An integrator equips exhibition and research halls, one customer's site at a time. Its customers want to print objects taller than a person where they will stand. The hall has no crane, and nobody may work from a ladder.

It needs a mobile 3D printer of the cable-driven parallel kind, whose frame travels folded and raises itself on site. It rolls in through ordinary doorways under its own power. Two people make it ready, and it then lifts its own frame and prints on the hall floor. Visitors walk nearby, so only one supply lead may cross the floor. A stop must be within reach from every side, and nothing may drop when it is pressed. The floor is indoors, hard and roughly level.

The integrator adapts each machine to its site, so parts must be easy to change from one order to the next. This is a middle-priced product: cost counts, but less than a reliable set-up. Processes and suppliers are open.

| Need | Target or limit |
|---|---|
| Printed object | 2.5 m tall, 0.8 m across at its foot, may taper |
| Highest point in use | 4.2 m |
| Floor circle in use | 5 m |
| Height when folded | 1.3 m |
| Doorway for every unit | 0.9 m clear |
| Mass in all | 120 kg |
| Payload at the head, beyond its extruder | 1 kg |
| Head speed | 150 mm/s |
| Repeatability of the nozzle | 2 mm |
| Raising, once made ready | 3 min |
| Travel without a lead | 500 m |
| Supply for printing | 24 V DC, 30 A |
| Filament | PLA, 1.75 mm |
| Stop | any button cuts all motors and heat; loads stay held |
| Volume | 5 a year |

## Design

The object is 2.5 m tall and the folded machine may be 1.3 m, so the frame has to grow to about three times its packed height. That decides more than the printing does. The head itself is light: I allow 1.5 kg with extruder and hot end, plus the 1 kg payload.

**How many legs, and what they are**

Three legs stand firmly on a floor that is only roughly level. A fourth would also break the mass limit. I estimate a leg with its wheeled base at 30 kg and the three-legged machine at 105 kg, so four legs make 135 kg against 120.

Each leg must extend by 3.3 m from a unit about 0.7 m long. A telescope with 0.65 m sections and 0.1 m overlaps gains 0.55 m a section. That is six moving sections, each needing a drive or cables. I choose a boom that rolls up instead: four spring steel strips, 25 x 1 mm, laced with aramid ribbon. They lie flat on a hub and open into a W outside it.

The hub radius follows from the strip. The innermost strip bends to a radius of about 101 mm, so its stress is 200,000 x 1 / (2 x 101) = 990 MPa, which hardened spring steel bears, as it yields at 1,200 MPa or more. At 2 mm thick it would see twice that and stay bent. On a hub of 60 mm radius the 1 mm strip would see about 1,600 MPa.

Open, the strips lean 40°. Their stiffness in the plane of the hinges is I = 4 x (25³/12) x cos² 40° = 3,060 mm⁴. At full stroke it is 3,815 mm from tilt axis to apex hinge, and the Euler load is π² x 200,000 x 3,060 / 3,815² = 415 N.

The load on a leg comes from the apex (10.7 kg, 105 N), the lifting lines (75 N) and the side lines that run down from the apex (about 27 N). Shared by three legs at 62.5°, that is 207 / 3 / sin 62.5° = 78 N. The paid-out boom adds about 34 N at its root, and by leaning on the apex another 4 N, so 116 N in all.

**Pushing a coil**

A coil pushed from its root swells outward. I let it lie against needle rollers at a radius of 155 mm, fifteen to a housing, on hardened pins. Three flat slits then lead the stack round the bend, and three zigzag slits hold it open.

The gear motor gives 20 N m at the hub. With the stack at its largest radius of 150 mm that is 133 N against 116 N, and the 30 N m peak gives 200 N, still half the buckling load. The driver's current limit keeps it there. The worm locks itself and serves as brake.

Strips wound on different radii run out by different lengths. At full stroke each gains 2.3 x 3,300 / 131 = 58 mm on the one inside it. If all four were fixed at the tip they would buckle one another, so only the innermost is pinned there and the others slide through. The price is that the thrust enters one strip, 28 mm off the boom's middle.

Three collars ride out on each boom and keep the W open. Strings set their spacing and felt pads drag them along. Their reels sit left and right in turn, so the collars nest 35 mm apart.

**Bases that follow the legs**

As the booms grow, the bases must roll outward. Each has four 200 mm wheels on self-locking worm motors of 4 N m, which gives 4 x 4 / 0.1 = 160 N. The leg's outward push is under 50 N. The bases steer by skidding.

Every wheel has its own 12 mm axle in two 6001 bearings, so the gearbox carries torque but no weight. A 12.8 V, 20 Ah battery in each base keeps cables off the floor.

The leg tilts freely on two shoulder screws. A cradle stops it upright and at 59.5°, 3° beyond its working angle.

**Where the winches go**

Winches in the bases would run from the batteries: 256 Wh at 100 W lasts two and a half hours, less than a tall print. I put all four on the apex, on one 24 V lead. The servo drive takes 24 A at most and the board 5 A, within the 30 A supply.

One winch takes in all three lifting lines, so they stay equal and the head stays level. Three separate lift winches could trim a tilt, but they would add two motors at the top of slender legs. Each side winch drives a pair of lines to two anchors 420 mm apart. That matches the spacing of the head's corners, so each pair forms a parallelogram.

All these lines are doubled at the head. The lift spool gives 3.4 N m after a 6:1 belt. On a full drum of 52 mm radius that is 2 x 3.4 / 0.052 = 131 N, or 118 N after a tenth is lost in the sheaves, against 75 N of head, payload and side-line tension.

Each drum is 1.3 mm wide for a 1 mm line. The turns can only lie one on another, so the length paid out follows from the angle. Multi-turn encoders remember it, and power-off brakes hold the load.

**Five a year**

No tooling pays at this volume, and sites differ. Most flat pieces are laser-cut. Those of stand, housing and apex are mostly clear acrylic; in the housing it lets a jam in the coil be seen. The base boxes are 5052 aluminium, folded and welded. Shapes with pockets, pegs and roller seats are sintered from PA12, and their bearing seats and press-fit pin holes are finished afterwards. Axles, shafts and bearing carriers are turned. The slit guides are acetal because the boom slides in them. Bearings, motors, batteries, drives and hot end are bought.

**Leads, assembly and service**

The winch leads run under the main plate, clear of the lines. The supply lead hangs from an eye bolt, which takes its weight off the plug, and the filament tube is tied to it. A coiled cord goes down to the head.

The bases' stop radios must also hear the apex's, so without supply at the apex no wheel would turn. For travel a 24 V, 2 Ah battery pack with its own stop button therefore plugs into the inlet in place of the lead and closes the stop loop. Like the mains unit, it comes loose with the machine and isn't drawn.

The bases and boom units are built apart. The boom is threaded through its guides and screwed to the hub before the housing is shut; the motor then winds it in. On site the apex lies on a 1 m trestle, the legs roll up to it and are pinned, the frame rises, and the head is hung. Two people can do this without crane or ladder: the heaviest lift is the 10.7 kg apex, and its hinges are pinned at little over 1 m. For service the frame comes back down onto the trestle before a pin is drawn. Battery, fuses and board lie under two hatches.

**Check against the brief**

- Printed object: met by geometry. With the booms 3,060 mm out the nozzle travels from the floor to 2.5 m. At 400 mm off centre near the floor, the head needs only 25 x 400 / 2,790 = 3.6 N of side pull. The full 0.8 m width is possible up to about 0.7 m; above that the object must taper, to stay clear of the side lines.
- Highest point: met, 3.8 m at the ends of the sliding strips, and 4.0 m at full stroke.
- Floor circle: met, 4.2 m.
- Folded height: met, about 1.1 m as a tripod. The wide bases then touch, with the booms still some 140 mm out. A leg comes fully home and upright only when unpinned.
- Doorway: met, 812 mm over the hub caps of a base; the apex, under 0.3 m deep, is carried through on edge. It has no wheels, so it misses rolling in under its own power: a base needs a rack for it, or the buyer must agree to carrying, which is still to be asked.
- Mass: not shown yet. By estimate it is 105 kg and at most 1 kg for the travel pack, which leaves 14 kg for mains unit, lead, trestle and filament; all to be weighed.
- Payload: met at the lift winch, 118 N against 75 N.
- Head speed: met. The slowest case is a winch near the end of its line: 13.1 rad/s x 28 mm / 2 = 183 mm/s.
- Repeatability: to be tested. Line stretch and sway of the slender legs decide it.
- Raising: met by calculation, 3,060 / 35 = 87 s.
- Travel: met by calculation. 500 m at 0.21 m/s takes 40 min, and four motors at 2.4 A each use 82 of 256 Wh. For the apex I allow 20 W, for board, radio, contactor and idle servo drive; that uses 13 of the travel pack's 48 Wh.
- Supply and filament: met, 24 + 5 = 29 A, and extruder and hot end take 1.75 mm PLA at 210 °C.
- Stop: to be tested. Safety radios link the three bases and the apex, which has the button of the mains unit or the travel pack in its circuit; any button or a lost link opens every motor circuit and the heater's, while worms and brakes hold. Each base has a button, but only 0.32 m above the floor, where ISO 13850 asks for 0.6 to 1.7 m; a post must raise it.
- Volume: met without tooling.
- Cost: not costed.

Two doubts remain with the boom. Friction in the coil, rollers and slits must fit into the 17 N between load and rated push, or use the peak. The 415 N is for a straight strut loaded in its middle, but the apex hinge also lies 62 mm off it, so the off-centre thrust has to be worked out, and tested at full stroke.

design.py (build123d, millimetres) builds the pieces and their assembly, and ends with product, the parts list, where each made piece names the folder of its shop programs. Part 1 of 4:

FILE: design.py
"""Deployable cable-driven parallel robot: a 3D printer that erects its own frame.

Three wheeled bases each push out a coilable boom. The boom tips are hinged to an apex with
four winches, and the print head hangs inside the tripod on lifting lines and side lines.
"""
import math
from collections import defaultdict

from build123d import *


PLAY, SLIP = 0.3, 0.25                       # between printed or laser-cut faces; on each side of what is pushed in
CLEAR = {2.2: 2.6, 2.9: 3.4, 3: 3.4, 3.5: 4, 4: 4.5, 4.2: 4.8, 6: 6.6}     # screw: clearance hole
PILOT = {2.2: 1.8, 2.9: 2.3, 3.5: 2.8, 4.2: 3.3}                           # tapping screw: pilot hole
PILOT_L = 14
PEG_D, PEG_H, PEG_HOLE = 4, 2.5, 4.3         # printed pegs locate a piece on its plate
GRIP, TIGHT, K5 = 0.05, 0.02, 0.01           # interference of a press fit: in plastics, in aluminium, in a bearing's bore


def polar(radius, angle, centre=(0, 0)):
    turn = math.radians(angle)
    return (centre[0] + radius * math.cos(turn), centre[1] + radius * math.sin(turn))


def grid(xs, ys):
    return [(x, y) for x in xs for y in ys]


def both(size):
    return (-size, size)


def shifted(points, by):
    return [(x + by[0], y + by[1]) for x, y in points]


def turned_by(points, angle):
    return [polar(math.hypot(x, y), math.degrees(math.atan2(y, x)) + angle) for x, y in points]


def threefold(points):
    return [p for angle in LEG_ANGLES for p in turned_by(points, angle)]


def mirrored(half):
    return [*half, *((-x, y) for x, y in reversed(half))]


# ---- Frame. A leg's own axes: x across the leg, y outward, z up.
LEG_ANGLES = (0, 120, 240)
LEAN, LEAN_WORKING = 64.5, 62.5                      # from the floor: as it stands, and while it prints
LEAN_SPREAD, LEAN_STOWED = LEAN_WORKING - 3, 90      # at the stops
PIVOT_R, PIVOT_Z = 1452, 480                         # the tilt axis, through the hub's centre
STROKE, EXTENSION = 3300, 2390                       # of a boom: in all, and as it stands

# ---- Base, about the middle of its box
BOX_W, BOX_L, BOX_Z, DECK_Z = 630, 400, 50, 300
BOX_AT = (85, -82)                                   # from the foot of the boom
TUB_T, TUB_BEND, TUB_LIP, WALL_T, DECK_T = 2, 2, 26, 4, 3
TUB_H = DECK_Z - DECK_T - BOX_Z
DECK_SCREWS = grid((-290, 0, 270), both(BOX_L / 2 - 16))
CLINCH_HOLE, STANDOFF_HOLE, STANDOFF_H = 5.4, 4.2, 10
WHEELBASE, WHEEL_D, TYRE_Z, LUGS, LUG_H, LUG_W = 340, 200, (3, 85), 20, 7, 17
RIM_D, RIM_Z, RIM_WALL, RIM_HUB_D, RIM_RIBS = 138, (6, 86), 3, 30, 6
CAP_D, CAP_Z, CAP_BOSS_D, CAP_WELL_D = 62, (66, 82, 91), 22, 76
SPANNER_HOLE, SPANNER_HOLES = (4, 5), grid(both(20), (0,))         # diameter and depth, for a pin spanner
AXLE_D, AXLE_COLLAR_D, AXLE_SEAT_D, AXLE_TAIL_D, AXLE_THREAD = 12, 15, 11.8, 9.95, 8
AXLE_Z = (-70, -36, -26, -10, -2, 65, 80)            # tail, bearing, collar, bearing, wheel, thread, end
AXLE_FLATS = ((-70, -40, 4), (14, 65, 4))            # from, to, height over the axis
CARRIER_D, CARRIER_PILOT_D, CARRIER_Z = 52, 32, -38
CARRIER_SCREWS = [polar(22, 45 + 90 * i) for i in range(4)]
WHEEL_GEAR, WHEEL_GEAR_L = ((-25, 25), (-25, 38)), 38              # the gear motor's box
WHEEL_CAN_AT, WHEEL_CAN_X = (18, CARRIER_Z - WHEEL_GEAR_L / 2), (25, 95, 108)              # motor, encoder, end
BEARINGS = {608: (8, 12.5, 22, 7), 6001: (12, 17.1, 28, 8), 6003: (17, 22.8, 35, 10)}
HATCH, HATCH_AT, HATCH_LAP, HATCH_T = (212, 122), (-10, -97), (4, 16), 2                   # over the battery
HATCH_SCREWS = grid(both(80), both(HATCH[1] / 2 + 9))
BAY, BAY_AT = (148, 190), (-231, 29)                 # the opening over board, fuses and stop radio
BAY_SCREWS, BAY_CORNER = grid(both(55), both(BAY[1] / 2 + 9)), 26  # its hatch lifts past the stand's toe
BATTERY, BATTERY_AT, TERMINAL = (181, 77, 167), HATCH_AT, (72, 25, 173)
SHOE_WALL, SHOE_LAP, SHOE_BOSS_X, BATTERY_BAR = 3, 14, 9, (20, 6, 18)      # the bar: width, ends, middle
SHOE_SIDE, SHOE_SIDE_H, SHOE_LEAD = 6, 100, (4.5, 12)                      # the lead-in: across, down
SHOE_SCREWS, BAR_SCREWS = grid((7,), both(30)), grid(both(BATTERY[0] / 2 + SHOE_BOSS_X), (0,))
BATTERY_PLAY, BATTERY_PAD, BATTERY_GAP = 0.8, (120, 18, 6), 4      # the pad is squeezed into the gap
SHOE_H = BATTERY[2] + BATTERY_GAP
FUSE_BOX, FUSE_BOX_AT, FUSE_BOX_SCREWS = (36, 64, 30), (-219, 91), grid((0,), both(22))
RADIO, BASE_RADIO_AT, RADIO_SCREWS = (36, 64, 24), (-179, 91), grid((0,), both(22))
BASE_BOARD, BASE_BOARD_AT, BOARD_T, BOARD_CORNER = (150, 110), (BAY_AT[0], 0), 1.6, 3
BASE_BOARD_HOLES = grid((-69, 0, 69), both(49))
BASE_PLUGS = {"battery": (58, 28), "boom power": (16, 46), "boom signal": (-28, 47), "encoder": (-50, 47),
              "stop": (-66, 20), "wheel 1": (-48, -47), "wheel 2": (-16, -47), "wheel 3": (16, -47),
              "wheel 4": (48, -47), "antenna": (-24, 13), "radio": (-66, 10)}
ANTENNA, BASE_ANTENNAS = (30, 8, 0.4), ((20, 60), (-25, 90))       # on the cross plate, clear of the metal box
PANEL_HOLE, PANEL = 22.3, {"stop": (-275, 157), "switch": (-230, 157), "socket": (-190, 157)}
GLAND_D, GLAND_BORE, GLAND_FLATS, GLAND_AT = 25, 19, 30, (-80, 152)                        # M25 x 1.5

# ---- Stand, on the deck under the foot of the boom
STAND_T, STAND_X = 8, (-57, 392)                     # the inner faces of the side plates
SIDE_PLATE = [(-169, 0), (118, 0), (23, 218), (-77, 218)]
CROSS_Y, CROSS_H = -85, 170
BRACKET, BRACKET_SIDE, BRACKET_FOOT = (56, 14, 18), grid(both(19), (10,)), grid(both(9), (7,))
BRACKET_PEGS = grid(both(23), (7,))
SIDE_BRACKETS, CROSS_BRACKETS, UPRIGHT_BRACKET_Z = (-130, -40, 72), (-8, 110, 250, 345), 140
BUSH = (8, 10, 15, 1)                                # bore, outside, flange, its thickness
ANCHORS = grid((-195, 225), (-197,))                 # as far apart as two corners of the head
ANCHOR_D, ANCHOR_AXLE_Z, ANCHOR_PULL = 58, 18, 124   # its block stands at that angle
ANCHOR_SCREWS, ANCHOR_PEGS = grid(both(14), (10,)), grid(both(14), (-12,))
TOE = [(-228, 0), (-169.4, 0), (-156.7, 30), (-180, 30), (-228, 6)]
TOE_AT, TOE_SCREWS, TOE_PEGS = (STAND_X[0] - STAND_T / 2, 0), grid((0,), (-198, -180)), grid(both(12), (-212,))
CRADLE_W, CRADLE_Y, CRADLE_LIP = 110, (-40, 97), 16
CRADLE_SCREWS, CRADLE_PEGS = grid(both(20), (-32, 87)), grid(both(45), (25,))
SHEAVE = (3, 12, 4)                                  # V623 grooved bearing: bore, outside, width
SHEAVE_PIN, SHEAVE_R = (3, 24), 5.5                  # the line runs at that radius
BLOCK_W, BLOCK_R, BLOCK_Z, BECKET_Z = 7, 7.5, (11, 21), 31         # a swivel block, from its eye: foot, sheave
EYE_ROOM, EYE_FLARE = 17, 25                         # a block swings so many degrees to each side of its pin

# ---- Boom unit. Its own axes: y along the boom, z toward the motor, the origin on the tilt axis.
HUB_X, HUB_R, HUB_STEP, HUB_HALF, FULL_COIL_R = -205, 100, 13, 15, 155
HUB_AT = (HUB_X, 0)
COIL_R, HOUSING_R, ROOM, PLATE_T = 157, 168, 18, 6   # ROOM: half the width between the plates
FACE = ROOM + PLATE_T
BEND_R, CHANNEL = 150, 6                             # the stack's guided bend; half its channel
BEND_AT = (-BEND_R, 0)
RIM_SCREW_R = (COIL_R + HOUSING_R) / 2
RIM_LONG, RIM_SHORT = 56, 36                         # degrees
RIM_SEGMENTS = ((52, RIM_SHORT), (92, RIM_LONG), (152, RIM_LONG), (212, RIM_LONG))
RIM_FRONT = {RIM_LONG: (4, 12, 20, 28, 36, 44, 52), RIM_SHORT: (6, 14, 22, 30)}
RIM_BACK = {RIM_LONG: (16, 48), RIM_SHORT: (10, 26)}
RIM_PEGS = {RIM_LONG: (3, 53), RIM_SHORT: (3, 30)}
ROLLER, ROLLER_PIN_L = (5, 10, 12), 32               # needle bearing NK 5/12: bore, outside, width
ROLLER_R = FULL_COIL_R + ROLLER[1] / 2
RIM_ROLLERS = {RIM_LONG: (8, 40), RIM_SHORT: (18,)}  # about a weave and a half apart, so that they meet the loops in turn
THROAT_ROLLERS = {HUB_AT: (-40, -16, 16, 40), BEND_AT: (-12, -37.5, -63, -88)}
NOSE_HALF, NOSE_INSIDE, NOSE_BACK, NOSE_FLOOR = 55, 43, -42, -37
DEEP_Y, COVER_Y, FLARE_Y, SEAM_Y, MOUTH_Y = 60, 75, 100, 170, 370
FAN = [(CHANNEL, 0), (8, 15), (22, 70), (NOSE_INSIDE, 130), (NOSE_INSIDE, SEAM_Y)]
WINDOWS = ((23, 105, 172), (38, 210, 305))           # half width, from, to
DOUBLER_Y, DOUBLER_Z, MOUTH_BLOCK_Y, REEL_Z = 197, 28, 310, 26
DOUBLER = mirrored([(43, 78), (43, 104), (NOSE_HALF, 132), (NOSE_HALF, DOUBLER_Y)])
DOUBLER_SCREWS = mirrored([(11, 92), (11, 187), *grid((37,), (110, 136, 160, 191))])
DOUBLER_LONG_SCREWS = mirrored([(37, 86), *grid((49,), (136, 160, 191))])
MOUTH_BLOCK = mirrored([(NOSE_INSIDE, NOSE_FLOOR), (NOSE_INSIDE, 10), (39, 10), (22, -13)])
MOUTH_BLOCK_L, MOUTH_SIDE_SCREWS, SEAM_SCREWS = 52, grid((324, 336, 354, 365), (0, -22)), grid((176,), (2, -13, -28))
THROAT_SCREWS = [polar(RIM_SCREW_R, a, HUB_AT) for a in (-84, *range(-52, 45, 8))]
COVER_SCREWS = [*(polar(162, a, BEND_AT) for a in (-7, -17, -33, -42, -58, -68, -78)),
                *(polar(136, a, BEND_AT) for a in (-7, -17, -33, -42)), *mirrored([(14, 12), (20, 32), (29, 56)])]
FRAME_SCREWS = mirrored(grid((49,), (104, 214, 241, 268, 295)))
MOUTH_SCREWS = [(-49, 331), (-49, 359), (49, 317)]
THROAT_BACK_SCREWS = [*(polar(162, a, BEND_AT) for a in (-7, -33, -58, -78)),
                      *(polar(RIM_SCREW_R, a, HUB_AT) for a in (-32, -8, 32)), (-34, 45)]
THROAT_PEGS = [polar(RIM_SCREW_R, a, HUB_AT) for a in (-84, 45)]
STRAP_SCREWS = mirrored([(34, 74), *((49, y) for y in (124, 158, 196, 280, 358))])
TONGUE = ((46, 52), (-33, 7), 12)                    # x, z, length
PIVOT_BLOCK, PIVOT_BLOCK_SCREWS, PIVOT_BLOCK_PEGS = (16, 80, 30), grid((8,), (-32, -12, 12, 32)), grid((8,), both(22))
PIVOT_X = (-STAND_X[0] - 1.2, -STAND_X[1] + 1.2)     # the blocks' outer faces
STOP_TAB_R, STOP_TAB_W = 176, 50
MOUNT_D, MOUNT_T, MOTOR_Z, BOSS_D, PILOT_D, PILOT_H = 148, 4, 38, 90, 44, 4
MOUNT_SCREWS = [polar(66, 22.5 * (i + 0.5)) for i in range(1, 15)]
BOSS_SCREWS = [polar(36, 45 + 90 * i) for i in range(4)]
GEARBOX_X, GEARBOX_W, GEARBOX_H, MOTOR_L, MOTOR_W = (-25, 43), 48, 38, 95, 44
GEARBOX_SCREWS = grid((-18, 36), both(18))
SHAFT_D = (17 + K5, 20, 30, 14.97)                   # bearings, shoulders, collar, in the gearbox
SHAFT_Z = (-34, -FACE, -14, 8, FACE, 37, 72)
SHAFT_FLATS = (-14, -8, 10.5)                        # from, to, height over the axis
KEY_W, KEY_Z, KEYWAY_FLOOR, OUTPUT_D = 5, (41, 69), 4.5, (15, 25)  # DIN 6885 A 5 x 5 x 28, in the gearbox's hollow shaft
MAGNET, MAGNET_SEAT = (6, 3), (6.1, 1.5)             # in the shaft's end, for the encoder
ENCODER, ENCODER_FLANGE, ENCODER_SCREWS, BOSS_BORE = (36, 16), (52, 2), grid((0,), both(22.5)), 28
DRIVE_PLATE_D, DRIVE_PLATE_T, DRIVE_SLOT = 80, 6, (SHAFT_D[2] + 0.2, 2 * SHAFT_FLATS[2] + 0.05)
DRIVE_PLATE_SCREWS = [polar(31, 45 * i) for i in range(8)]
ROOT_L, ROOT_NUT_Y, ROOT_NUT_H, ROOT_HOLE, ROOT_SCREW_L = 20, 88, 7, 7, 25
STIRRUP_T, STIRRUP_HALF, STIRRUP_HOLE, BRIDGE_HOLE = 2, HUB_HALF + SLIP, 4.2, 6.2
STIRRUP_PIN, STIRRUP_PINS = (4, 35), grid((-2, ROOT_L + 2), (88,))
STIRRUP_LEG = [(0, 100), (-8, 94), (-8, 81), (ROOT_L + 8, 81), (ROOT_L + 8, 94), (ROOT_L, 100)]

# ---- Boom
STRIP_W, STRIP_T, RIBBON_T, RIBBON_W, WEAVE, WEAVE_SLANT = 25, 1, 0.65, 27, 56, 0.45
WEAVE_PHASE = (0, 0.5, 0.5, 0)                       # the loops of the two middle strips lie side by side, and are sewn
FOLD = (2, 9, 10.7)                                  # the cloth in a fold of the W: half width, root, crown
OPEN_ANGLE, FAN_Y = 40, (10, 200)                    # the strips open between these places
LAYER, RIBBON_SKIN = STRIP_T + 2 * RIBBON_T, RIBBON_T - 0.02
SLEEVE_W, TAPED = STRIP_W + 2 * RIBBON_T, LAYER + 0.5
ROOT_R = HUB_R + 2 * LAYER + 0.2
COIL = (BEND_R, BEND_R, BEND_R - 4 * LAYER, ROOT_R)  # the stack's radius at each half turn: it lies out against the rollers
MEAN_COIL_R, TAPE_L, TAPE_SOCKET = 131, 52, 10
STAGGER = round(LAYER * EXTENSION / MEAN_COIL_R)     # each strip has run out so much further than the one inside it
FLAT_GUIDE, FLAT_SLIT, FLAT_GUIDE_ANGLES = (20, 35.6, 4), (9.8, 28), (1.5, -25, -50)
ZIGZAG_GUIDE = mirrored([(26, -24), (47, -2), (47, ROOM - 0.2)])
ZIGZAG_T, ZIGZAG_Y, SLIT_W = 6, (202, 302, 342), 3
SLIT_LEAD, COLLAR_LEAD = 1, 2                        # a slit's mouths widen by the first; in a collar, over the second
COLLAR_PITCH, COLLAR_BODY = 35, (6, 29)
COLLAR = mirrored([(26, -22), (48, 3), (48, ROOM)])
PAD, PAD_Z, RIDGE_Z = (10, 31, 5), 9.3, 11.1
KEEL, BUMPERS = mirrored([(9, -36), (20, -20)]), mirrored([(39, 0)])
STRING_D, STRING_Z, STRING_GROOVE, STRING_BAR = 1, 15, 2.5, 5      # the strings run close over the ridge
BAR_Y, BAR_Z = 3, STRING_Z + (STRING_D + STRING_BAR) / 2
REEL, REEL_H, REEL_X, REEL_CARTRIDGE = 46, 13, 29, (32, 9)
REEL_SCREWS = grid(both(17), both(17))
TIP_HALF, TIP_L, TIP_Z, HINGE_AT, LUG_D, LUG_HALF = 48, 80, (-38, 25), (40, -62), 36, 22
TIP_SCREW_Y, TIP_SCREW_L, TIP_SCREW_SEAT, TIP_HOLE, PIN_D = (32, 60), 20, 12, 5.2, 8
TIP_SLIT, TIP_LEAD, THRUST_WALL = STRIP_T + 2 * PLAY, 8, (70, 78)
TIP_Y = MOUTH_Y + 3 * COLLAR_PITCH + EXTENSION
STRIP_ENDS = [TIP_Y + (TIP_L / 2 + k * STAGGER if k else THRUST_WALL[0]) for k in range(4)]


def collar_places(extension):
    """Where the collars stand once the boom has been fully out: they ride back with it, and nest at the mouth one by one."""
    return [MOUTH_Y + i * COLLAR_PITCH + max(extension - sum(DRAWN_SPANS[i:]), 0) for i in range(3)]


DRAWN_SPANS = (730, 775, 765)                        # as it stands; the strings let them open to 800, 800 and 900
COLLAR_Y = collar_places(EXTENSION)

# ---- Apex. Each arm points away from a leg, along that leg's -y.
HINGE_R, HINGE_Z = polar(HINGE_AT[1], 90 - LEAN, polar(TIP_Y + HINGE_AT[0], 180 - LEAN, (PIVOT_R, PIVOT_Z)))
MAIN_Z, MAIN_T, PLATE_GAP, TOP_T, LOWER_Z, LOWER_T = 3043, 8, 52, 5, 2885, 4
DECK_TOP = MAIN_Z + MAIN_T
ARM_HALF, ARM_L, TOP_ARM_L, MOTOR_TAB_L, NOTCH_HALF = 122, 294, 280, 392, 58
FORK_HALF, FORK_R = 42, 116
FORK_FEET, FORK_HEADS = grid(both(32), (126, 152)), grid(both(32), (134,))
SPACER, SPACERS = (30, 20), grid(both(60), (-222,))
RIB, RIBS = (26, PLATE_GAP, 8), grid((-88, 12), (-266,))
LIFT_R, POST_TOP, POST_FOOT, POST_H, POST_NOSE = 232, (50, 40), (30, 44), MAIN_Z - LOWER_Z - LOWER_T, (26, 18)
POST_SCREWS, POST_FOOT_SCREWS, POST_BORE = grid(both(17), (0,)), [(0, 18)], 9
RING_R, RING_WIRE, RING_PIN_Z = 6, 3, 2881
RING_DROP = RING_R - (RING_WIRE + SHEAVE_PIN[0]) / 2 - 0.05
EYELET = (4, 8, 10, 6)                               # bore, outside, flange, length
GUIDE_R, GUIDE_DROP, GUIDE_EYES, GUIDE_SCREWS = 100, 34, both(8), grid((-25,), both(7))
LINE_NOTCH, LOWER_WINDOW_R = mirrored([(32, GUIDE_R - 4), (72, 156)]), 130                 # in the lower plate
WIRE_HOLE, WIRE_HOLE_AT, LEAD_SLOT, LEAD_HOLE_AT = 18, (-24, -176), (12, 40), (30, -182)
EYE_BOLT_AT, EYE_BOLT_R, COUPLER_AT, COUPLER_H = (102, -278), 8, (0, -140), 14
FEED_D = 4.2                                         # a single core of 4 mm2
MOTOR_LEAD_D, MOTOR_LEAD_Z, SOCKET_D, SOCKET_L, MOTOR_SOCKET_X = 9, 41, 14, 10, (-20, -46)
WINCHES = {"A": (120, 80, -220), "B": (240, -80, -220), "C": (0, 80, -220), "lift": (0, 0, 0)}
WINCH_R, WINCH_TOP, WINCH_HALF, WINCH_WALL, LID_CLIP_X = 72, 66, 36, 4, (-55, -47)
WINCH_FEET, WINCH_LID_SCREWS = grid(both(62), (0,)), [(-62, 58), (62, 58), (-62, -30), (62, -30)]
BELT_PITCH, SPOOL_TEETH, PINION_TEETH, PITCH_LINE = 3, 120, 20, 0.38       # 3MGT
BELT_Z, BELT_T = (-28, -19), 1.3
GUARD_Z, GUARD_WALL, GUARD_ROOM, GUARD_SCREWS = (-41, -16), 2, 6.5, grid((48, 66), (58,))
SPOOL_Z, SPOOL_FLANGE_D, DRUM_D, DRUM_W, DRUMS = (-31, 28), 122, 52, 1.3, (-8, 6, 20)
DRUM_CHEEK, DRUM_LEAD, LINE_OUT = 4, 1.5, 46         # the lines leave the shell so far from the spool's axis
DRUM_BACKING_D = 90                                  # solid behind the cheeks, so that the turns can't wedge a drum open
LIFT_DRUMS = dict(zip("BAC", DRUMS))
SPOOL_BEARINGS, SPOOL_AXLE = (-29, 19), (8, 70)
SERVO_AT, SERVO_D, SERVO_PILOT_D, SERVO_Z, SERVO_SHAFT = (124, 23), 79, 25, (-10, 32), (8, -37)
PINION_HUB_D, PINION_SCREW_Z, PINION_SCREW_L = 16, -34, 4
SERVO_FLAT, SERVO_SCREWS = 3.5, [polar(22, 45 + 90 * i) for i in range(4)]
ANGLE_T, ANGLE_BEND, ANGLE_W, ANGLE_FLANGE, ANGLE_HOLES = 3, 3, 76, 30, grid(both(26), (-21,))
SERVO_KEY = (2, 14, 4.8)                             # DIN 6885: width, length, height over the axis
LIFT_GUIDE_SCREWS, SHEAVE_STAND_SCREWS = grid(both(44), (LINE_OUT + 2,)), grid((0,), (23, 37))
STAND_H, LIFT_SHEAVE_Z, LIFT_PIN_REACH = 11, 7, 31
DRIVE_BOX, DRIVE_AT, DRIVE_SCREWS = (72, 135, 56), (-76, -218), grid(both(28), (-22, 58))
DRIVE_SOCKETS = {"A": ((20, DRIVE_BOX[1] / 2, -43), (0, 1, 0)), "B": ((2, DRIVE_BOX[1] / 2, -43), (0, 1, 0)),
                 "C": ((DRIVE_BOX[0] / 2, 25, -43), (1, 0, 0)), "lift": ((16, 28, -DRIVE_BOX[2] - 4), (0, 0, -1))}
CONTACTOR, CONTACTOR_AT, CONTACTOR_SCREWS = (70, 26, 46), (-40, -268), grid((-25, 10), (0,))
INLET, INLET_AT, INLET_SCREWS = (44, 40, 34), (62, -262), grid(both(14), (0,))
APEX_BOARD, APEX_BOARD_HOLES, PILLAR_H = (140, 110), grid(both(64), both(49)), 18
APEX_PLUGS = {"supply": (-61, 22), "stop": (-63, -14), "contactor": (-48, -47), "bus": (-24, -47), "head": (62, 20),
              "antenna": (4, 15), "radio": (-63, -32)}
APEX_RADIO_AT = (-35, -120)
APEX_ANTENNAS = [APEX_PLUGS["antenna"], *turned_by([APEX_RADIO_AT], 120)]                  # under the top plate

# ---- Head, about the underside of its lower plate
HEAD_Z, HEAD_T, HEAD_GAP, HEAD_CUT, CORNER_R, CORNER_D = 1715, 3, 14, (18, 220), 243, 44
HEAD_TOP = 2 * HEAD_T + HEAD_GAP
CORNER_BOLTS, CORNER_DROP, CORNER_PIN_Z = grid((0,), (-210, -193)), 48, 10
CORNER_SHEAVES, CORNER_SHEAVE_R, CORNER_SHEAVE_Z, CORNER_PULL = (210, 330), 14, -12, -51
BEAM, BEAM_R, BEAM_BOLTS = (250, 12), 117, grid(both(100), (0,))
COLUMN_W, COLUMN_WALL, COLUMN_Z, COLUMN_TURN, SPIGOT_L = 60, 3, (-133, -14), 60, 16
COLUMN_CAP_SCREWS, FILAMENT_HOLE = grid((0,), both(20)), 6
EXTRUDER_SCREWS = grid((0,), both(12))
HEAD_SPACER, HEAD_SPACER_BOLTS, SCREW_HEAD_ROOM = (16, 92), grid((0,), both(40)), 6.5
FUNNEL_Z, CAGE_Z, CAGE_HALF, FAN_SIZE, FAN_HOLE_AT = (-150, -166), -206, 15, (40, 10), 16     # 40 mm fans, holes 32 apart
FAN_HOLES, FAN_FACE = grid(both(FAN_HOLE_AT), both(FAN_HOLE_AT)), CAGE_HALF + FAN_SIZE[1]
SHIELD_T, SHIELD_Z = 0.5, (-207, -199)               # its floor's upper face, and its rim
SHIELD_NOTCH = [(-11, -20), (-11, -7), (-3, -7), (-3, 3), (3, 3), (3, -20)]                # for heat break and leads
NOZZLE_Z, NECK_L, NECK_WEB, SINK_L, HEATER_Z = -231, 15, 4, 30, (-59.5, -48)
NECK_WASHER = (12.1, 16, 22, 2)                      # bore, spigot, flange, its thickness
FEED_WHEEL_AT, HEAD_PLUG_AT = (-12, 8, 24), (25, 21)
HEAD_WIRE_AT, HEATER_WIRE_AT = polar(20, COLUMN_TURN + 150), (-8, -10.5)
HEAD_SOCKET, HEAD_SOCKET_AT, HEAD_SOCKET_SCREWS = (28, 20, 16), (0, -62), grid(both(9), (4,))
LINE_D, FILAMENT_D = 1, 1.75                         # the lines are braided polyethylene, and break at 1 kN
SIDE_LINE_L, DEAD_LINE = 10100, 340                  # a side line beyond its guide; the two turns that stay on a drum
LIFT_MEAN_R = 40                                     # the controller reckons with the true radius, 28 to 52
LEAD_D, CLIP_T, CLIP_REACH = 7, 1.2, 10              # the head's lead, and the P-clips that grip its ends
LEAD_X, HEAD_CLIP_Y, APEX_CLIP_Y = 12, -150, -140
LIFT_RANGE = (-2030, 1000)                           # the nozzle reaches the floor when the frame is 3.7 m high
SWING_RANGE = {"tilt": both(20), "lean": both(20), "turn": both(3)}


# ---------------------------------------------------------------- features
CUT = Mode.SUBTRACT
ACROSS = {"x": (Plane.YZ, (1, 0, 0)), "y": (Plane.XZ, (0, 1, 0)), "z": (Plane.XY, (0, 0, 1))}


def outline(points):
    face = Face(Wire.make_polygon(points))
    return face if face.normal_at().Z > 0 else Face(Wire.make_polygon(points[::-1]))


def sector(inner, outer, start, end, centre=(0, 0)):
    """Part of a ring, from one angle to another."""
    arcs = [[polar(r, a, centre) for a in (start, (start + end) / 2, end)] for r in (outer, inner)]
    return Face(Wire([Edge.make_three_point_arc(*arcs[0]), Edge.make_line(arcs[0][2], arcs[1][2]),
                      Edge.make_three_point_arc(*arcs[1][::-1]), Edge.make_line(arcs[1][0], arcs[0][0])]))


def prism(sketch, span, axis="z", mode=Mode.ADD):
    """Extrudes a sketch, or an outline's points, between two places on an axis."""
    plane, way = ACROSS[axis]
    sketch = outline(sketch) if isinstance(sketch, list) else sketch
    start = sketch.moved(Location(Vector(way) * min(span)) * plane.location)
    extrude(start, amount=abs(span[1] - span[0]), dir=way, mode=mode)


def block(x, y, z, mode=Mode.ADD):
    with Locations((min(x), min(y), min(z))):
        Box(*(abs(b - a) for a, b in (x, y, z)), align=Align.MIN, mode=mode)


def boss(d, span, at=((0, 0),), axis="z", mode=Mode.ADD):
    prism(Sketch([Face(Wire.make_circle(d / 2, Plane((*p, 0)))) for p in at]), span, axis, mode)


def holes(d, span, at=((0, 0),), axis="z"):
    boss(d, span, at, axis, CUT)


def turned(profile, mode=Mode.ADD):
    """Revolves a profile of (diameter, z) about z."""
    revolve(outline([(d / 2, z) for d, z in profile]).moved(Plane.XZ.location), Axis.Z, mode=mode)


def seat(d, floor, mouth):
    """A bore on z with a lead-in at its mouth."""
    lead = math.copysign(0.6, mouth - floor)
    turned([(0, floor), (d, floor), (d, mouth - lead), (d + 1.2, mouth), (0, mouth)], CUT)


def pegs(at, z=0):
    """Chamfered pegs under a face."""
    with Locations([(*p, z - PEG_H) for p in at]):
        Cone(PEG_D / 2 - 0.6, PEG_D / 2, 0.6, align=(Align.CENTER, Align.CENTER, Align.MIN))
    boss(PEG_D, (z - PEG_H + 0.6, z), at)


def flared_slit(section, span, lead, axis="z"):
    """Cuts a slit with a lead-in at both mouths; section(more) is its outline, wider by so much on each side."""
    plane, way = ACROSS[axis]
    stations = ((span[0], SLIT_LEAD), (span[0] + lead, 0), (span[1] - lead, 0), (span[1], SLIT_LEAD))
    faces = [section(more).face().moved(Location(Vector(way) * at) * plane.location) for at, more in stations]
    prism(section(0), span, axis, CUT)
    for mouth in (faces[:2], faces[2:]):
        loft(mouth, ruled=True, mode=CUT)


def eye_pocket(pin_at, y, z):
    """A pin hole along x, and room about it, within these bounds, in which a block's eye swings every way."""
    waist, rim = RING_WIRE / 2 + 0.75, RING_WIRE / 2 + 0.75 + (EYE_ROOM - 3) * math.tan(math.radians(EYE_FLARE))
    room = Solid.revolve(outline(mirrored([(waist, 0), (waist, 3), (rim, EYE_ROOM)])), 360, Axis.X)
    bounds = Solid.make_box(2 * EYE_ROOM, y[1] - y[0], z[1] - z[0], Plane((-EYE_ROOM, y[0], z[0])))
    add((room & bounds).solid().moved(pin_at), mode=CUT)
    with Locations(pin_at * Plane.YZ.location):
        Cylinder((SHEAVE_PIN[0] - GRIP) / 2, 2 * SHEAVE_PIN[1], mode=CUT)


def on_plan(place, points):
    """Where a placed piece's points lie, seen from above."""
    return [tuple((place * Pos(p)).position)[:2] for p in points]


def rounded(x, y, radius):
    face = outline([(x[0], y[0]), (x[1], y[0]), (x[1], y[1]), (x[0], y[1])])
    return face.fillet_2d(radius, face.vertices())


def eased(points, radius):
    face = outline(points)
    return face.fillet_2d(radius, face.vertices())


def hexagon(across_flats):
    return [polar(across_flats / math.sqrt(3), 60 * i) for i in range(6)]


def flatted(d, flat):
    """A round section with one flat, at that height over the centre."""
    x = math.sqrt((d / 2) ** 2 - flat ** 2)
    return Face(Wire([Edge.make_three_point_arc((-x, flat), (0, -d / 2), (x, flat)),
                      Edge.make_line((x, flat), (-x, flat))]))


def stepped(diameters, places, lead=0.5):
    """A shaft's profile: a diameter between each two places, with a lead-in where it steps up."""
    points, around = [(0, places[0])], (0, *diameters, 0)
    for before, d, after, start, end in zip(around, diameters, around[2:], places, places[1:]):
        rise, fall = min(lead, (d - before) / 2), min(lead, (d - after) / 2)
        points += [(d - 2 * rise, start), (d, start + lead)] if rise > 0 else [(d, start)]
        points += [(d, end - lead), (d - 2 * fall, end)] if fall > 0 else [(d, end)]
    return list(dict.fromkeys((round(d, 3), z) for d, z in [*points, (0, places[-1])]))


# ---------------------------------------------------------------- base
TUB_FLOOR_HOLES = {STANDOFF_HOLE: shifted(BASE_BOARD_HOLES, BASE_BOARD_AT),
                   CLEAR[3.5]: shifted(mirrored(shifted(SHOE_SCREWS, (BATTERY[0] / 2, 0))), BATTERY_AT),
                   CLEAR[4]: shifted(FUSE_BOX_SCREWS, FUSE_BOX_AT) + shifted(RADIO_SCREWS, BASE_RADIO_AT)}
HATCH_NUTS = shifted(HATCH_SCREWS, HATCH_AT) + shifted(BAY_SCREWS, BAY_AT)


def make_tub():
    with BuildPart() as tub:
        half = BOX_L / 2
        prism(rounded(both(half), (0, TUB_H), TUB_BEND + TUB_T), both(BOX_W / 2), "x")
        prism(rounded(both(half - TUB_T), (TUB_T, TUB_H - TUB_T), TUB_BEND), both(BOX_W / 2), "x", CUT)
        block(both(BOX_W / 2), both(half - TUB_LIP), (TUB_H / 2, TUB_H), CUT)
        holes(CLINCH_HOLE, (TUB_H - TUB_T, TUB_H), DECK_SCREWS)
        for d, at in TUB_FLOOR_HOLES.items():
            holes(d, (0, TUB_T), at)
    return tub.part


def make_end_wall():
    axles = grid(both(WHEELBASE / 2), (WHEEL_D / 2 - BOX_Z,))
    with BuildPart() as wall:
        prism(rounded(both(BOX_L / 2 - TUB_T - 0.1), (TUB_T, TUB_H - TUB_T - 0.1), TUB_BEND + 1), (0, WALL_T))
        block(both(BOX_L / 2 - TUB_LIP - PLAY), (TUB_H / 2, TUB_H), (0, WALL_T))
        holes(CARRIER_PILOT_D + PLAY, (0, WALL_T), axles)
        holes(CLEAR[4], (0, WALL_T), [p for axle in axles for p in shifted(CARRIER_SCREWS, axle)])
    return wall.part


def bracket_places():
    """The brackets that stand on the deck, each with its back to a plate."""
    return [*(Pos(STAND_X[0], y) * Rot(0, 0, -90) for y in SIDE_BRACKETS),
            *(Pos(STAND_X[1], y) * Rot(0, 0, 90) for y in SIDE_BRACKETS),
            *(Pos(x, CROSS_Y) * Rot(0, 0, 180) for x in CROSS_BRACKETS)]


def deck_pieces():
    """The stand's printed pieces on the deck: name, place, the screws that come up into it, and its pegs."""
    return [*(("Stand bracket", place, BRACKET_FOOT, BRACKET_PEGS) for place in bracket_places()),
            *(("Line anchor", Pos(at), ANCHOR_SCREWS, ANCHOR_PEGS) for at in ANCHORS),
            ("Tilt cradle", Pos(-HUB_X, 0), CRADLE_SCREWS, CRADLE_PEGS), ("Stand toe", Pos(TOE_AT), TOE_SCREWS, TOE_PEGS)]


def make_deck():
    with BuildPart() as deck:
        through = (0, DECK_T)
        prism(rounded(both(BOX_W / 2), both(BOX_L / 2), 2), through)
        holes(CLEAR[4], through, DECK_SCREWS)
        for _, place, screws, located in deck_pieces():
            holes(CLEAR[3.5], through, on_plan(Pos(BOX_AT).inverse() * place, screws))
            holes(PEG_HOLE, through, on_plan(Pos(BOX_AT).inverse() * place, located))
        holes(PANEL_HOLE, through, PANEL.values())
        holes(GLAND_D + PLAY, through, [GLAND_AT])
        for (wide, long), at in ((HATCH, HATCH_AT), (BAY, BAY_AT)):
            prism(rounded(both(wide / 2), both(long / 2), 8).moved(Pos(at)), through, mode=CUT)
        holes(CLINCH_HOLE, through, HATCH_NUTS)
    return deck.part


def make_hatch(opening=HATCH, screws=HATCH_SCREWS, corner=8):
    """The battery is changed through it, with the leg left standing."""
    with BuildPart() as hatch:
        prism(rounded(*(both(size / 2 + lap) for size, lap in zip(opening, HATCH_LAP)), corner), (0, HATCH_T))
        holes(CLEAR[4], (0, HATCH_T), screws)
    return hatch.part


def make_service_hatch():
    """The fuses, and every plug and screw of the board, lie straight under it."""
    return make_hatch(BAY, BAY_SCREWS, BAY_CORNER)


CARRIER_OUTSIDE = [(CARRIER_D - 1, CARRIER_Z), (CARRIER_D, CARRIER_Z + 0.5), (CARRIER_D, -WALL_T),
                   (CARRIER_PILOT_D, -WALL_T), (CARRIER_PILOT_D, -0.5), (CARRIER_PILOT_D - 1, 0)]
CARRIER_INSIDE = [(24, 0), (24, AXLE_Z[4]), (BEARINGS[6001][2] - TIGHT, AXLE_Z[4]),
                  (BEARINGS[6001][2] - TIGHT, CARRIER_Z + 0.5), (BEARINGS[6001][2] + 1, CARRIER_Z)]


def make_bearing_carrier():
    """Seats two 6001 bearings; the gear motor's spigot shuts them in."""
    with BuildPart() as carrier:
        turned(CARRIER_OUTSIDE + CARRIER_INSIDE)
        holes(CLEAR[4], (CARRIER_Z, 0), CARRIER_SCREWS)
    return carrier.part


AXLE_RELIEF = (6.3, 3)                               # behind the M8 thread: diameter, width
AXLE_PROFILE = stepped((AXLE_TAIL_D, AXLE_D + K5, AXLE_COLLAR_D, AXLE_D + K5, AXLE_SEAT_D, AXLE_THREAD), AXLE_Z)


def make_axle():
    with BuildPart() as axle:
        turned(AXLE_PROFILE)
        root, start, end = AXLE_RELIEF[0], AXLE_Z[5], AXLE_Z[5] + AXLE_RELIEF[1]
        turned([(root, start), (AXLE_D, start), (AXLE_D, end), (root, end)], CUT)
        for start, end, height in AXLE_FLATS:
            block(both(AXLE_D), (height, AXLE_D), (start, end), CUT)
    return axle.part


def make_wheel_rim():
    back, face = RIM_Z
    well = CAP_Z[1] - 1
    with BuildPart() as rim:
        turned([(RIM_D - 2 * RIM_WALL, back), (RIM_D - 2, back), (RIM_D, back + 2), (RIM_D, face - 1),
                (RIM_D - 2, face), (CAP_WELL_D, face), (CAP_D + 4, well), (0, well), (0, AXLE_Z[4]),
                (16.5, AXLE_Z[4]), (16.5, 1), (RIM_HUB_D, back), (RIM_HUB_D, well - RIM_WALL),
                (CAP_D + 8, well - RIM_WALL), (CAP_WELL_D + 4, face - RIM_WALL),
                (RIM_D - 2 * RIM_WALL, face - RIM_WALL)])
        rib = [(10, -1.5), (RIM_D / 2 - 2, -1.5), (RIM_D / 2 - 2, 1.5), (10, 1.5)]
        for i in range(RIM_RIBS):
            prism(turned_by(rib, 360 / RIM_RIBS * i), (back + 14, well - 1))
        flat_from, _, flat = AXLE_FLATS[1]
        seat(CAP_BOSS_D + 1, CAP_Z[0], well)
        seat(AXLE_SEAT_D + PLAY, well, AXLE_Z[4])
        block(both(AXLE_D / 2), (flat + PLAY / 2, AXLE_D / 2 + 1), (flat_from + 1, CAP_Z[0]))
    return rim.part


def make_tyre():
    inner, outer = TYRE_Z
    with BuildPart() as tyre:
        turned([(56, inner), (WHEEL_D - 30, inner), (WHEEL_D, inner + 7), (WHEEL_D, outer - 7),
                (WHEEL_D - 40, outer - 1), (RIM_D + 14, outer - 1), (RIM_D + 12, outer), (RIM_D, outer),
                (RIM_D, RIM_Z[0]), (56, RIM_Z[0])])
        root, half = WHEEL_D / 2 - LUG_H, (math.pi * WHEEL_D / LUGS - LUG_W) / 2
        gap = [(root, 3 - half), (root + LUG_H + 1, -half), (root + LUG_H + 1, half), (root, half - 3)]
        prism(Sketch([outline(turned_by(gap, 360 / LUGS * (i + 0.5))) for i in range(LUGS)]), TYRE_Z, mode=CUT)
    return tyre.part


CAP_PROFILE = stepped((CAP_BOSS_D, CAP_D), CAP_Z, 1.5)
CAP_THREAD_L, CAP_DRILL_L = 17, 20


def make_hub_cap():
    """The wheel's centre nut, M8; it goes on with threadlocker."""
    with BuildPart() as cap:
        turned(CAP_PROFILE)
        holes(AXLE_THREAD, (CAP_Z[0], CAP_Z[0] + CAP_THREAD_L))
        holes(6.8, (CAP_Z[0], CAP_Z[0] + CAP_DRILL_L))
        holes(SPANNER_HOLE[0], (CAP_Z[2] - SPANNER_HOLE[1], CAP_Z[2]), SPANNER_HOLES)
    return cap.part


def make_wheel_motor():
    with BuildPart() as motor:
        prism(rounded(*WHEEL_GEAR, 5), (CARRIER_Z - WHEEL_GEAR_L, CARRIER_Z))
        boss(BEARINGS[6001][2] - 0.1, (CARRIER_Z, CARRIER_Z + 2))
        boss(36, WHEEL_CAN_X[:2], [WHEEL_CAN_AT], "x")
        boss(30, WHEEL_CAN_X[1:], [WHEEL_CAN_AT], "x")
        holes(23, (CARRIER_Z, CARRIER_Z + 2))
        holes(16.1, (CARRIER_Z - WHEEL_GEAR_L, CARRIER_Z))
        holes(4, (CARRIER_Z - 13, CARRIER_Z), CARRIER_SCREWS)
    return motor.part


def make_hollow_shaft(outside, bore, flat, span, flat_span):
    """A worm gear's output: a sleeve with a D bore."""
    with BuildPart() as sleeve:
        boss(outside, span)
        holes(bore, span)
        block(both(math.sqrt((bore / 2) ** 2 - flat ** 2) + 0.2), (flat, bore / 2 + 0.2), flat_span)
    return sleeve.part


def make_battery():
    with BuildPart() as battery:
        block(both(BATTERY[0] / 2), both(BATTERY[1] / 2), (0, BATTERY[2]))
        boss(12, (0, TERMINAL[2]), mirrored([TERMINAL[:2]]))
    return battery.part


def make_battery_shoe():
    half, high, (lead, deep) = BATTERY[1] / 2 + BATTERY_PLAY, SHOE_H, SHOE_LEAD
    with BuildPart() as shoe:
        prism(mirrored([(half + SHOE_SIDE, 0), (half + SHOE_SIDE, SHOE_SIDE_H), (6, high - deep)]), (-SHOE_LAP, SHOE_WALL), "x")
        boss(13, (0, 22), SHOE_SCREWS)
        prism(rounded((0, SHOE_BOSS_X + 6), both(6), 2), (0, high))
        prism(mirrored([(half, 0), (half, SHOE_SIDE_H - deep), (half + lead, SHOE_SIDE_H)]), (-SHOE_LAP, BATTERY_PLAY), "x", CUT)
        prism([(-SHOE_LAP, SHOE_SIDE_H), (BATTERY_PLAY, SHOE_SIDE_H), (BATTERY_PLAY, high - deep), (BATTERY_PLAY + lead, high),
               (-SHOE_LAP, high)], both(half + SHOE_SIDE), "y", CUT)
        holes(PILOT[3.5], (0, 17), SHOE_SCREWS)
        holes(PILOT[3.5], (high - PILOT_L, high), [(SHOE_BOSS_X, 0)])
    return shoe.part


def make_battery_bar():
    wide, thick, high = BATTERY_BAR
    with BuildPart() as bar:
        prism(rounded(both(BAR_SCREWS[1][0] + 8), both(wide / 2), 4), (0, thick))
        prism(mirrored([(BATTERY[0] / 2, thick), (BATTERY_PAD[0] / 2, high)]), both(wide / 2), "y")
        holes(CLEAR[3.5], (0, thick), BAR_SCREWS)
    return bar.part


def make_battery_pad():
    long, wide, thick = BATTERY_PAD
    with BuildPart() as pad:
        block(both(long / 2), both(wide / 2), (-thick, 0))
    return pad.part


def make_board(size, mounting):
    with BuildPart() as board:
        prism(rounded(both(size[0] / 2), both(size[1] / 2), BOARD_CORNER), (0, BOARD_T))
        holes(3.2, (0, BOARD_T), mounting)
    return board.part


def make_base_board():
    return make_board(BASE_BOARD, BASE_BOARD_HOLES)


def make_apex_board():
    return make_board(APEX_BOARD, APEX_BOARD_HOLES)


def make_antenna():
    with BuildPart() as antenna:
        prism(rounded(both(ANTENNA[0] / 2), both(ANTENNA[1] / 2), 1), (0, ANTENNA[2]))
    return antenna.part


def make_panel_part(front):
    """A 22 mm panel part (IEC 60947-5-1) with that profile over the panel."""
    with BuildPart() as part:
        turned([(0, -34), (19, -34), (19, -14), (22, -14), (22, 0), *front])
    return part.part


def make_cable_gland():
    """It is split, and is closed round leads that have their plugs on."""
    # Its slit rubber insert, which grips each lead, is left out
    with BuildPart() as gland:
        turned([(0, -8), (GLAND_D, -8), (GLAND_D, 0), (GLAND_FLATS - 1, 0), (GLAND_FLATS - 1, 20), (GLAND_D - 1, 25), (0, 25)])
        for span in ((0, 5), (10, 17)):
            prism(hexagon(GLAND_FLATS), span)
        holes(GLAND_BORE, (-8, 25))
    return gland.part


# ---------------------------------------------------------------- stand
def upright_bracket_places():
    """The two brackets in the corners between cross plate and side plates."""
    return [Plane((x, CROSS_Y, UPRIGHT_BRACKET_Z), (0, 0, side), (side, 0, 0)).location
            for x, side in zip(STAND_X, (1, -1))]


def make_side_plate():
    with BuildPart() as plate:
        through = (0, STAND_T)
        prism(eased(SIDE_PLATE, 2), through)
        holes(BUSH[1], through, [(0, PIVOT_Z - DECK_Z)])
        holes(CLEAR[3.5], through, [p for y in SIDE_BRACKETS for p in shifted(BRACKET_SIDE, (y, 0))])
        holes(CLEAR[3.5], through, [(CROSS_Y - y, UPRIGHT_BRACKET_Z + x) for x, y in BRACKET_FOOT])
        holes(PEG_HOLE, through, [(CROSS_Y - y, UPRIGHT_BRACKET_Z + x) for x, y in BRACKET_PEGS])
    return plate.part


def make_cross_plate():
    with BuildPart() as plate:
        through = (0, STAND_T)
        prism(rounded((STAND_X[0] + 0.1, STAND_X[1] - 0.1), (0, CROSS_H), 1), through)
        holes(CLEAR[3.5], through, [p for x in CROSS_BRACKETS for p in shifted(BRACKET_SIDE, (x, 0))])
        holes(CLEAR[3.5], through, [(x + side * up, UPRIGHT_BRACKET_Z + along)
                                    for x, side in zip(STAND_X, (1, -1)) for along, up in BRACKET_SIDE])
    return plate.part


def make_stand_bracket():
    length, thick, high = BRACKET
    with BuildPart() as bracket:
        prism([(0, 0), (thick, 0), (thick, high - 2), (thick - 2, high), (0, high)], both(length / 2), "x")
        holes(PILOT[3.5], (0, thick), BRACKET_SIDE, "y")
        holes(PILOT[3.5], (0, high), BRACKET_FOOT)
        pegs(BRACKET_PEGS)
    return bracket.part


def make_stand_toe():
    with BuildPart() as toe:
        prism(TOE, both(13), "x")
        prism(rounded(both(22), (TOE[0][0], TOE[1][0] - 1), 5), (0, 5))
        holes(PILOT[3.5], (0, 16), TOE_SCREWS)
        pegs(TOE_PEGS)
    return toe.part


def make_tilt_cradle():
    """Two lips, between which the tab of the back plate swings from upright to spread."""
    up = PIVOT_Z - DECK_Z
    front = [polar(-ROOM, 90 - LEAN_SPREAD, polar(-along, 180 - LEAN_SPREAD, (0, up)))
             for along in (STOP_TAB_R + 6, HOUSING_R + 1)]
    with BuildPart() as cradle:
        prism(rounded(both(CRADLE_W / 2), CRADLE_Y, 6), (0, 7))
        block(both(STOP_TAB_W / 2 + 3), (-FACE, front[0][0]), (0, 7), CUT)
        block(both(36), (CRADLE_Y[0], -FACE), (0, CRADLE_LIP))
        prism([(front[0][0], 0), *front, (CRADLE_Y[1] - 5, front[1][1]), (CRADLE_Y[1], 12), (CRADLE_Y[1], 0)],
              both(36), "x")
        holes(PILOT[3.5], (0, 16), CRADLE_SCREWS)
        pegs(CRADLE_PEGS)
    return cradle.part


def make_line_anchor():
    """The side line turns round a swivel block on its pin, and comes back to the block's becket."""
    with BuildPart() as anchor:
        turned([(0, 0), (ANCHOR_D, 0), (ANCHOR_D, 4), (44, 17), (22, 25), (0, 25)])
        eye_pocket(Pos(0, 0, ANCHOR_AXLE_Z), (-EYE_ROOM - 1, 10), (-9, EYE_ROOM + 1))
        holes(PILOT[3.5], (0, 15), ANCHOR_SCREWS)
        pegs(ANCHOR_PEGS)
    return anchor.part


# ---------------------------------------------------------------- boom housing
def rim_screws(table):
    return [polar(RIM_SCREW_R, start + a, HUB_AT) for start, size in RIM_SEGMENTS for a in table[size]]


def flare(y):
    """Half the width of the throat, where it widens to the nose."""
    start = HOUSING_R - BEND_R
    return start + (NOSE_HALF - start) * y / FLARE_Y


def nose_outline(start, end):
    return mirrored([(flare(start), start), (NOSE_HALF, FLARE_Y), (NOSE_HALF, end)])


def throat_sketch(end):
    """The throat from the side, from under the coil round the bend and up to that place."""
    with BuildSketch() as throat:
        with BuildLine():
            bend = CenterArc(BEND_AT, HOUSING_R, -90, 90)
            Polyline(bend @ 1, (flare(end), end), (-NOSE_HALF, end), (-NOSE_HALF, 0), HUB_AT,
                     (HUB_X + 6, -HOUSING_R), bend @ 0)
        make_face()
    return throat.sketch


def pivot_block_places():
    return [Pos(PIVOT_X[0], 0) * Rot(0, 0, 180), Pos(PIVOT_X[1], 0)]


def under_pivot_blocks(points):
    return [p for place in pivot_block_places() for p in on_plan(place, points)]


def roller_places(angles, centre=(0, 0)):
    """Each with its x away from the stack."""
    return [Pos(centre) * Rot(0, 0, angle) * Pos(ROLLER_R, 0) for angle in angles]


def throat_roller_places():
    return [place for centre, angles in THROAT_ROLLERS.items() for place in roller_places(angles, centre)]


def roller_pockets(spots):
    """The rollers stand proud of the wall and carry the stack. The two plates shut their pins in."""
    at = [tuple(spot.position)[:2] for spot in spots]
    pin, outside, wide = ROLLER
    boss(outside - 2.2, both(ROOM), at)
    holes(outside + 1, both(wide / 2 + PLAY), at)
    radius = outside / 2
    mouth = [(0, -radius - PLAY), (0, radius + PLAY), (-radius, radius + 2), (-radius, -radius - 2)]
    for spot in spots:
        prism(on_plan(spot, mouth), both(wide / 2 + PLAY), mode=CUT)
    holes(pin - GRIP, both(ROOM), at)

def make_back_plate():
    with BuildPart() as plate:
        through = (0, PLATE_T)
        boss(2 * HOUSING_R, through, [HUB_AT])
        prism(throat_sketch(DEEP_Y - PLAY), through)
        block((HUB_X, -NOSE_HALF - PLAY), (0, HOUSING_R), through)
        prism(rounded(PIVOT_X[::-1], both(PIVOT_BLOCK[1] / 2), 2), through)
        prism(rounded((HUB_X - STOP_TAB_W / 2, HUB_X + STOP_TAB_W / 2), (-STOP_TAB_R, 0), 2), through)
        holes(PILOT_D + PLAY, through, [HUB_AT])
        holes(CLEAR[3], through, rim_screws(RIM_BACK) + THROAT_BACK_SCREWS + under_pivot_blocks(PIVOT_BLOCK_SCREWS))
        holes(PEG_HOLE, through, rim_screws(RIM_PEGS) + THROAT_PEGS + under_pivot_blocks(PIVOT_BLOCK_PEGS))
        holes(3, through, shifted(BOSS_SCREWS, HUB_AT))
    return plate.part


def make_front_plate():
    with BuildPart() as plate:
        through = (0, PLATE_T)
        boss(2 * HOUSING_R, through)
        holes(PILOT_D + PLAY, through)
        holes(CLEAR[3], through, shifted(rim_screws(RIM_FRONT) + THROAT_SCREWS, (-HUB_X, 0)))
        holes(3, through, MOUNT_SCREWS)
    return plate.part


def make_rim_segment(size=RIM_LONG):
    with BuildPart() as segment:
        prism(sector(COIL_R, HOUSING_R, 0, size), both(ROOM))
        holes(PILOT[2.9], (ROOM - PILOT_L, ROOM), [polar(RIM_SCREW_R, a) for a in RIM_FRONT[size]])
        holes(PILOT[2.9], (-ROOM, PILOT_L - ROOM), [polar(RIM_SCREW_R, a) for a in RIM_BACK[size]])
        roller_pockets(roller_places(RIM_ROLLERS[size]))
        pegs([polar(RIM_SCREW_R, a) for a in RIM_PEGS[size]], -ROOM)
        if size == RIM_SHORT:                                     # a notch for the root's screw and its driver
            way = [(0, HUB_R), (ROOT_L / 2 + 4, HUB_R), (ROOT_L / 2 + 4, HOUSING_R), (0, HOUSING_R)]
            prism(turned_by(way, -RIM_SEGMENTS[0][0]), both(4), mode=CUT)
    return segment.part


def make_short_rim_segment():
    return make_rim_segment(RIM_SHORT)


def make_throat():
    """Leads the folded stack from the coil round the bend, and gives it room to fan out."""
    with BuildPart() as throat:
        room = both(ROOM)
        prism(throat_sketch(DEEP_Y), room)
        block((-NOSE_HALF, 0), (DEEP_Y, FLARE_Y), room)
        prism(sector(HUB_R, HOUSING_R, 0, 48, HUB_AT), room)
        prism(nose_outline(DEEP_Y, SEAM_Y), (NOSE_BACK, ROOM))
        holes(2 * COIL_R, room, [HUB_AT])
        prism(sector(BEND_R - CHANNEL, BEND_R + CHANNEL, -90, 0, BEND_AT), room, mode=CUT)
        prism(sector(HUB_R, BEND_R, -95, -75, BEND_AT), room, mode=CUT)
        block((HUB_X, -BEND_R), (-BEND_R - CHANNEL, -HUB_R), room, CUT)
        prism(mirrored(FAN), room, mode=CUT)
        prism(mirrored(FAN[2:]), (NOSE_FLOOR, 0), mode=CUT)
        prism(rounded(both(WINDOWS[0][0]), (WINDOWS[0][1] - 10, SEAM_Y - 8), 2), (NOSE_BACK, 0), mode=CUT)
        wide, thick = FLAT_GUIDE[0] / 2 + SLIP, FLAT_GUIDE[2] / 2 + SLIP
        notch = shifted([(-wide, -thick), (wide, -thick), (wide, thick), (-wide, thick)], (BEND_R, 0))
        for angle in FLAT_GUIDE_ANGLES:
            prism(shifted(turned_by(notch, angle), BEND_AT), room, mode=CUT)
        for side in (-1, 1):
            block([side * x for x in TONGUE[0]], (SEAM_Y, SEAM_Y + TONGUE[2]), TONGUE[1])
        holes(PILOT[2.9], both(NOSE_HALF), SEAM_SCREWS, "x")
        roller_pockets(throat_roller_places())
        pegs(THROAT_PEGS, -ROOM)
        holes(PILOT[2.9], (ROOM - PILOT_L, ROOM), THROAT_SCREWS + COVER_SCREWS + FRAME_SCREWS + DOUBLER_LONG_SCREWS)
        holes(PILOT[2.9], (-ROOM, PILOT_L - ROOM), THROAT_BACK_SCREWS)
        holes(PILOT[2.9], (NOSE_BACK, NOSE_BACK + PILOT_L), STRAP_SCREWS)
    return throat.part


def guide_slot(y):
    prism(mirrored([(26 + SLIP, -24.1), (47 + SLIP, -2.1), (47 + SLIP, ROOM)]), (y - SLIP, y + ZIGZAG_T + SLIP), "y", CUT)


def make_nose():
    """A trough with slots for the three zigzag guides."""
    with BuildPart() as nose:
        block(both(NOSE_HALF), (SEAM_Y, MOUTH_Y), (NOSE_BACK, ROOM))
        block(both(NOSE_INSIDE), (SEAM_Y, MOUTH_Y), (NOSE_FLOOR, ROOM), CUT)
        for y in ZIGZAG_Y[:2]:
            prism(mirrored([(NOSE_INSIDE, NOSE_FLOOR), (NOSE_INSIDE, 3), (23, -19)]), (y - 5, y + ZIGZAG_T + 6), "y")
        for y in ZIGZAG_Y:
            guide_slot(y)
        prism(rounded(both(WINDOWS[1][0]), (ZIGZAG_Y[0] + 14, ZIGZAG_Y[1] - 7), 2), (NOSE_BACK, 0), mode=CUT)
        (inner, outer), (low, high), length = TONGUE
        for side in (-1, 1):
            block((side * (inner - SLIP), side * (outer + SLIP)), (SEAM_Y, SEAM_Y + length + 1),
                  (low - SLIP, high + SLIP), CUT)
        holes(CLEAR[2.9], both(NOSE_HALF), MOUTH_SIDE_SCREWS + SEAM_SCREWS, "x")
        holes(PILOT[2.9], (ROOM - PILOT_L, ROOM), FRAME_SCREWS + MOUTH_SCREWS + DOUBLER_LONG_SCREWS)
        holes(PILOT[2.9], (NOSE_BACK, NOSE_BACK + PILOT_L), STRAP_SCREWS)
    return nose.part


def make_mouth_block():
    """Ties the nose's walls together at the mouth, and beds the last guide."""
    with BuildPart() as mouth:
        prism(MOUTH_BLOCK, (MOUTH_Y - MOUTH_BLOCK_L, MOUTH_Y), "y")
        chamfer(mouth.edges().filter_by(Axis.Y).group_by(Axis.Z)[0], 1)
        guide_slot(ZIGZAG_Y[2])
        for side in (-1, 1):
            holes(PILOT[2.9], (side * NOSE_INSIDE, side * (NOSE_INSIDE - PILOT_L)), MOUTH_SIDE_SCREWS, "x")
    return mouth.part


def make_nose_strap():
    with BuildPart() as strap:
        prism(eased(nose_outline(DEEP_Y, MOUTH_Y), 2), (0, PLATE_T))
        holes(CLEAR[3], (0, PLATE_T), STRAP_SCREWS)
    return strap.part


def make_throat_cover():
    with BuildPart() as cover:
        through = (0, PLATE_T)
        prism(throat_sketch(COVER_Y - PLAY), through)
        holes(2 * (HOUSING_R + PLAY), through, [HUB_AT])
        block((HUB_X, -BEND_R), (-HOUSING_R, 0), through, CUT)
        block((-NOSE_HALF, -flare(COVER_Y)), (DEEP_Y, COVER_Y), through, CUT)
        prism(mirrored([FAN[1], (21, 66)]), through, mode=CUT)
        holes(CLEAR[2.9], through, COVER_SCREWS)
    return cover.part


NOSE_REEL_AT = (REEL_X, MOUTH_Y - REEL / 2 - 1)


def string_bars(groove, *places):
    """A groove for the limit string over the boom's ridge, with bars across it that the string runs under or is tied to."""
    block(both(STRING_GROOVE / 2), groove, (STRING_Z - 0.7, REEL_Z), CUT)
    boss(STRING_BAR, both(4), grid(places, (BAR_Z,)), "x")


def make_nose_frame():
    with BuildPart() as frame:
        prism(nose_outline(COVER_Y, MOUTH_Y), (ROOM, FACE))
        block(both(NOSE_HALF), (MOUTH_BLOCK_Y, MOUTH_Y), (FACE, REEL_Z))
        for half, start, end in WINDOWS:
            prism(rounded(both(half), (start, end), 1.5), (ROOM, FACE), mode=CUT)
        string_bars((NOSE_REEL_AT[1], MOUTH_Y), MOUTH_Y - BAR_Y)
        holes(CLEAR[2.9], (ROOM, FACE), FRAME_SCREWS + MOUTH_SCREWS + DOUBLER_LONG_SCREWS)
        holes(7, (FACE, REEL_Z), MOUTH_SCREWS)
        holes(PILOT[2.9], (ROOM, FACE), DOUBLER_SCREWS)
        holes(PILOT[2.2], (ROOM, REEL_Z), shifted(REEL_SCREWS, NOSE_REEL_AT))
    return frame.part


def make_frame_doubler():
    """Stiffens the frame over the seam between throat and nose."""
    half, start, end = WINDOWS[0]
    with BuildPart() as doubler:
        through = (FACE, DOUBLER_Z)
        prism(eased(DOUBLER, 4), through)
        prism(rounded(both(half), (start, end), 1.5), through, mode=CUT)
        holes(CLEAR[2.9], through, DOUBLER_SCREWS + DOUBLER_LONG_SCREWS)
    return doubler.part


def make_pivot_block():
    wide, long, high = PIVOT_BLOCK
    with BuildPart() as pivot:
        prism(mirrored([(long / 2, -ROOM), (long / 2, 0), (12, high - ROOM)]), (0, wide), "x")
        holes(7, (0, wide), axis="x")
        holes(PILOT[2.9], (-ROOM, PILOT_L - ROOM), PIVOT_BLOCK_SCREWS)
        pegs(PIVOT_BLOCK_PEGS, -ROOM)
    return pivot.part
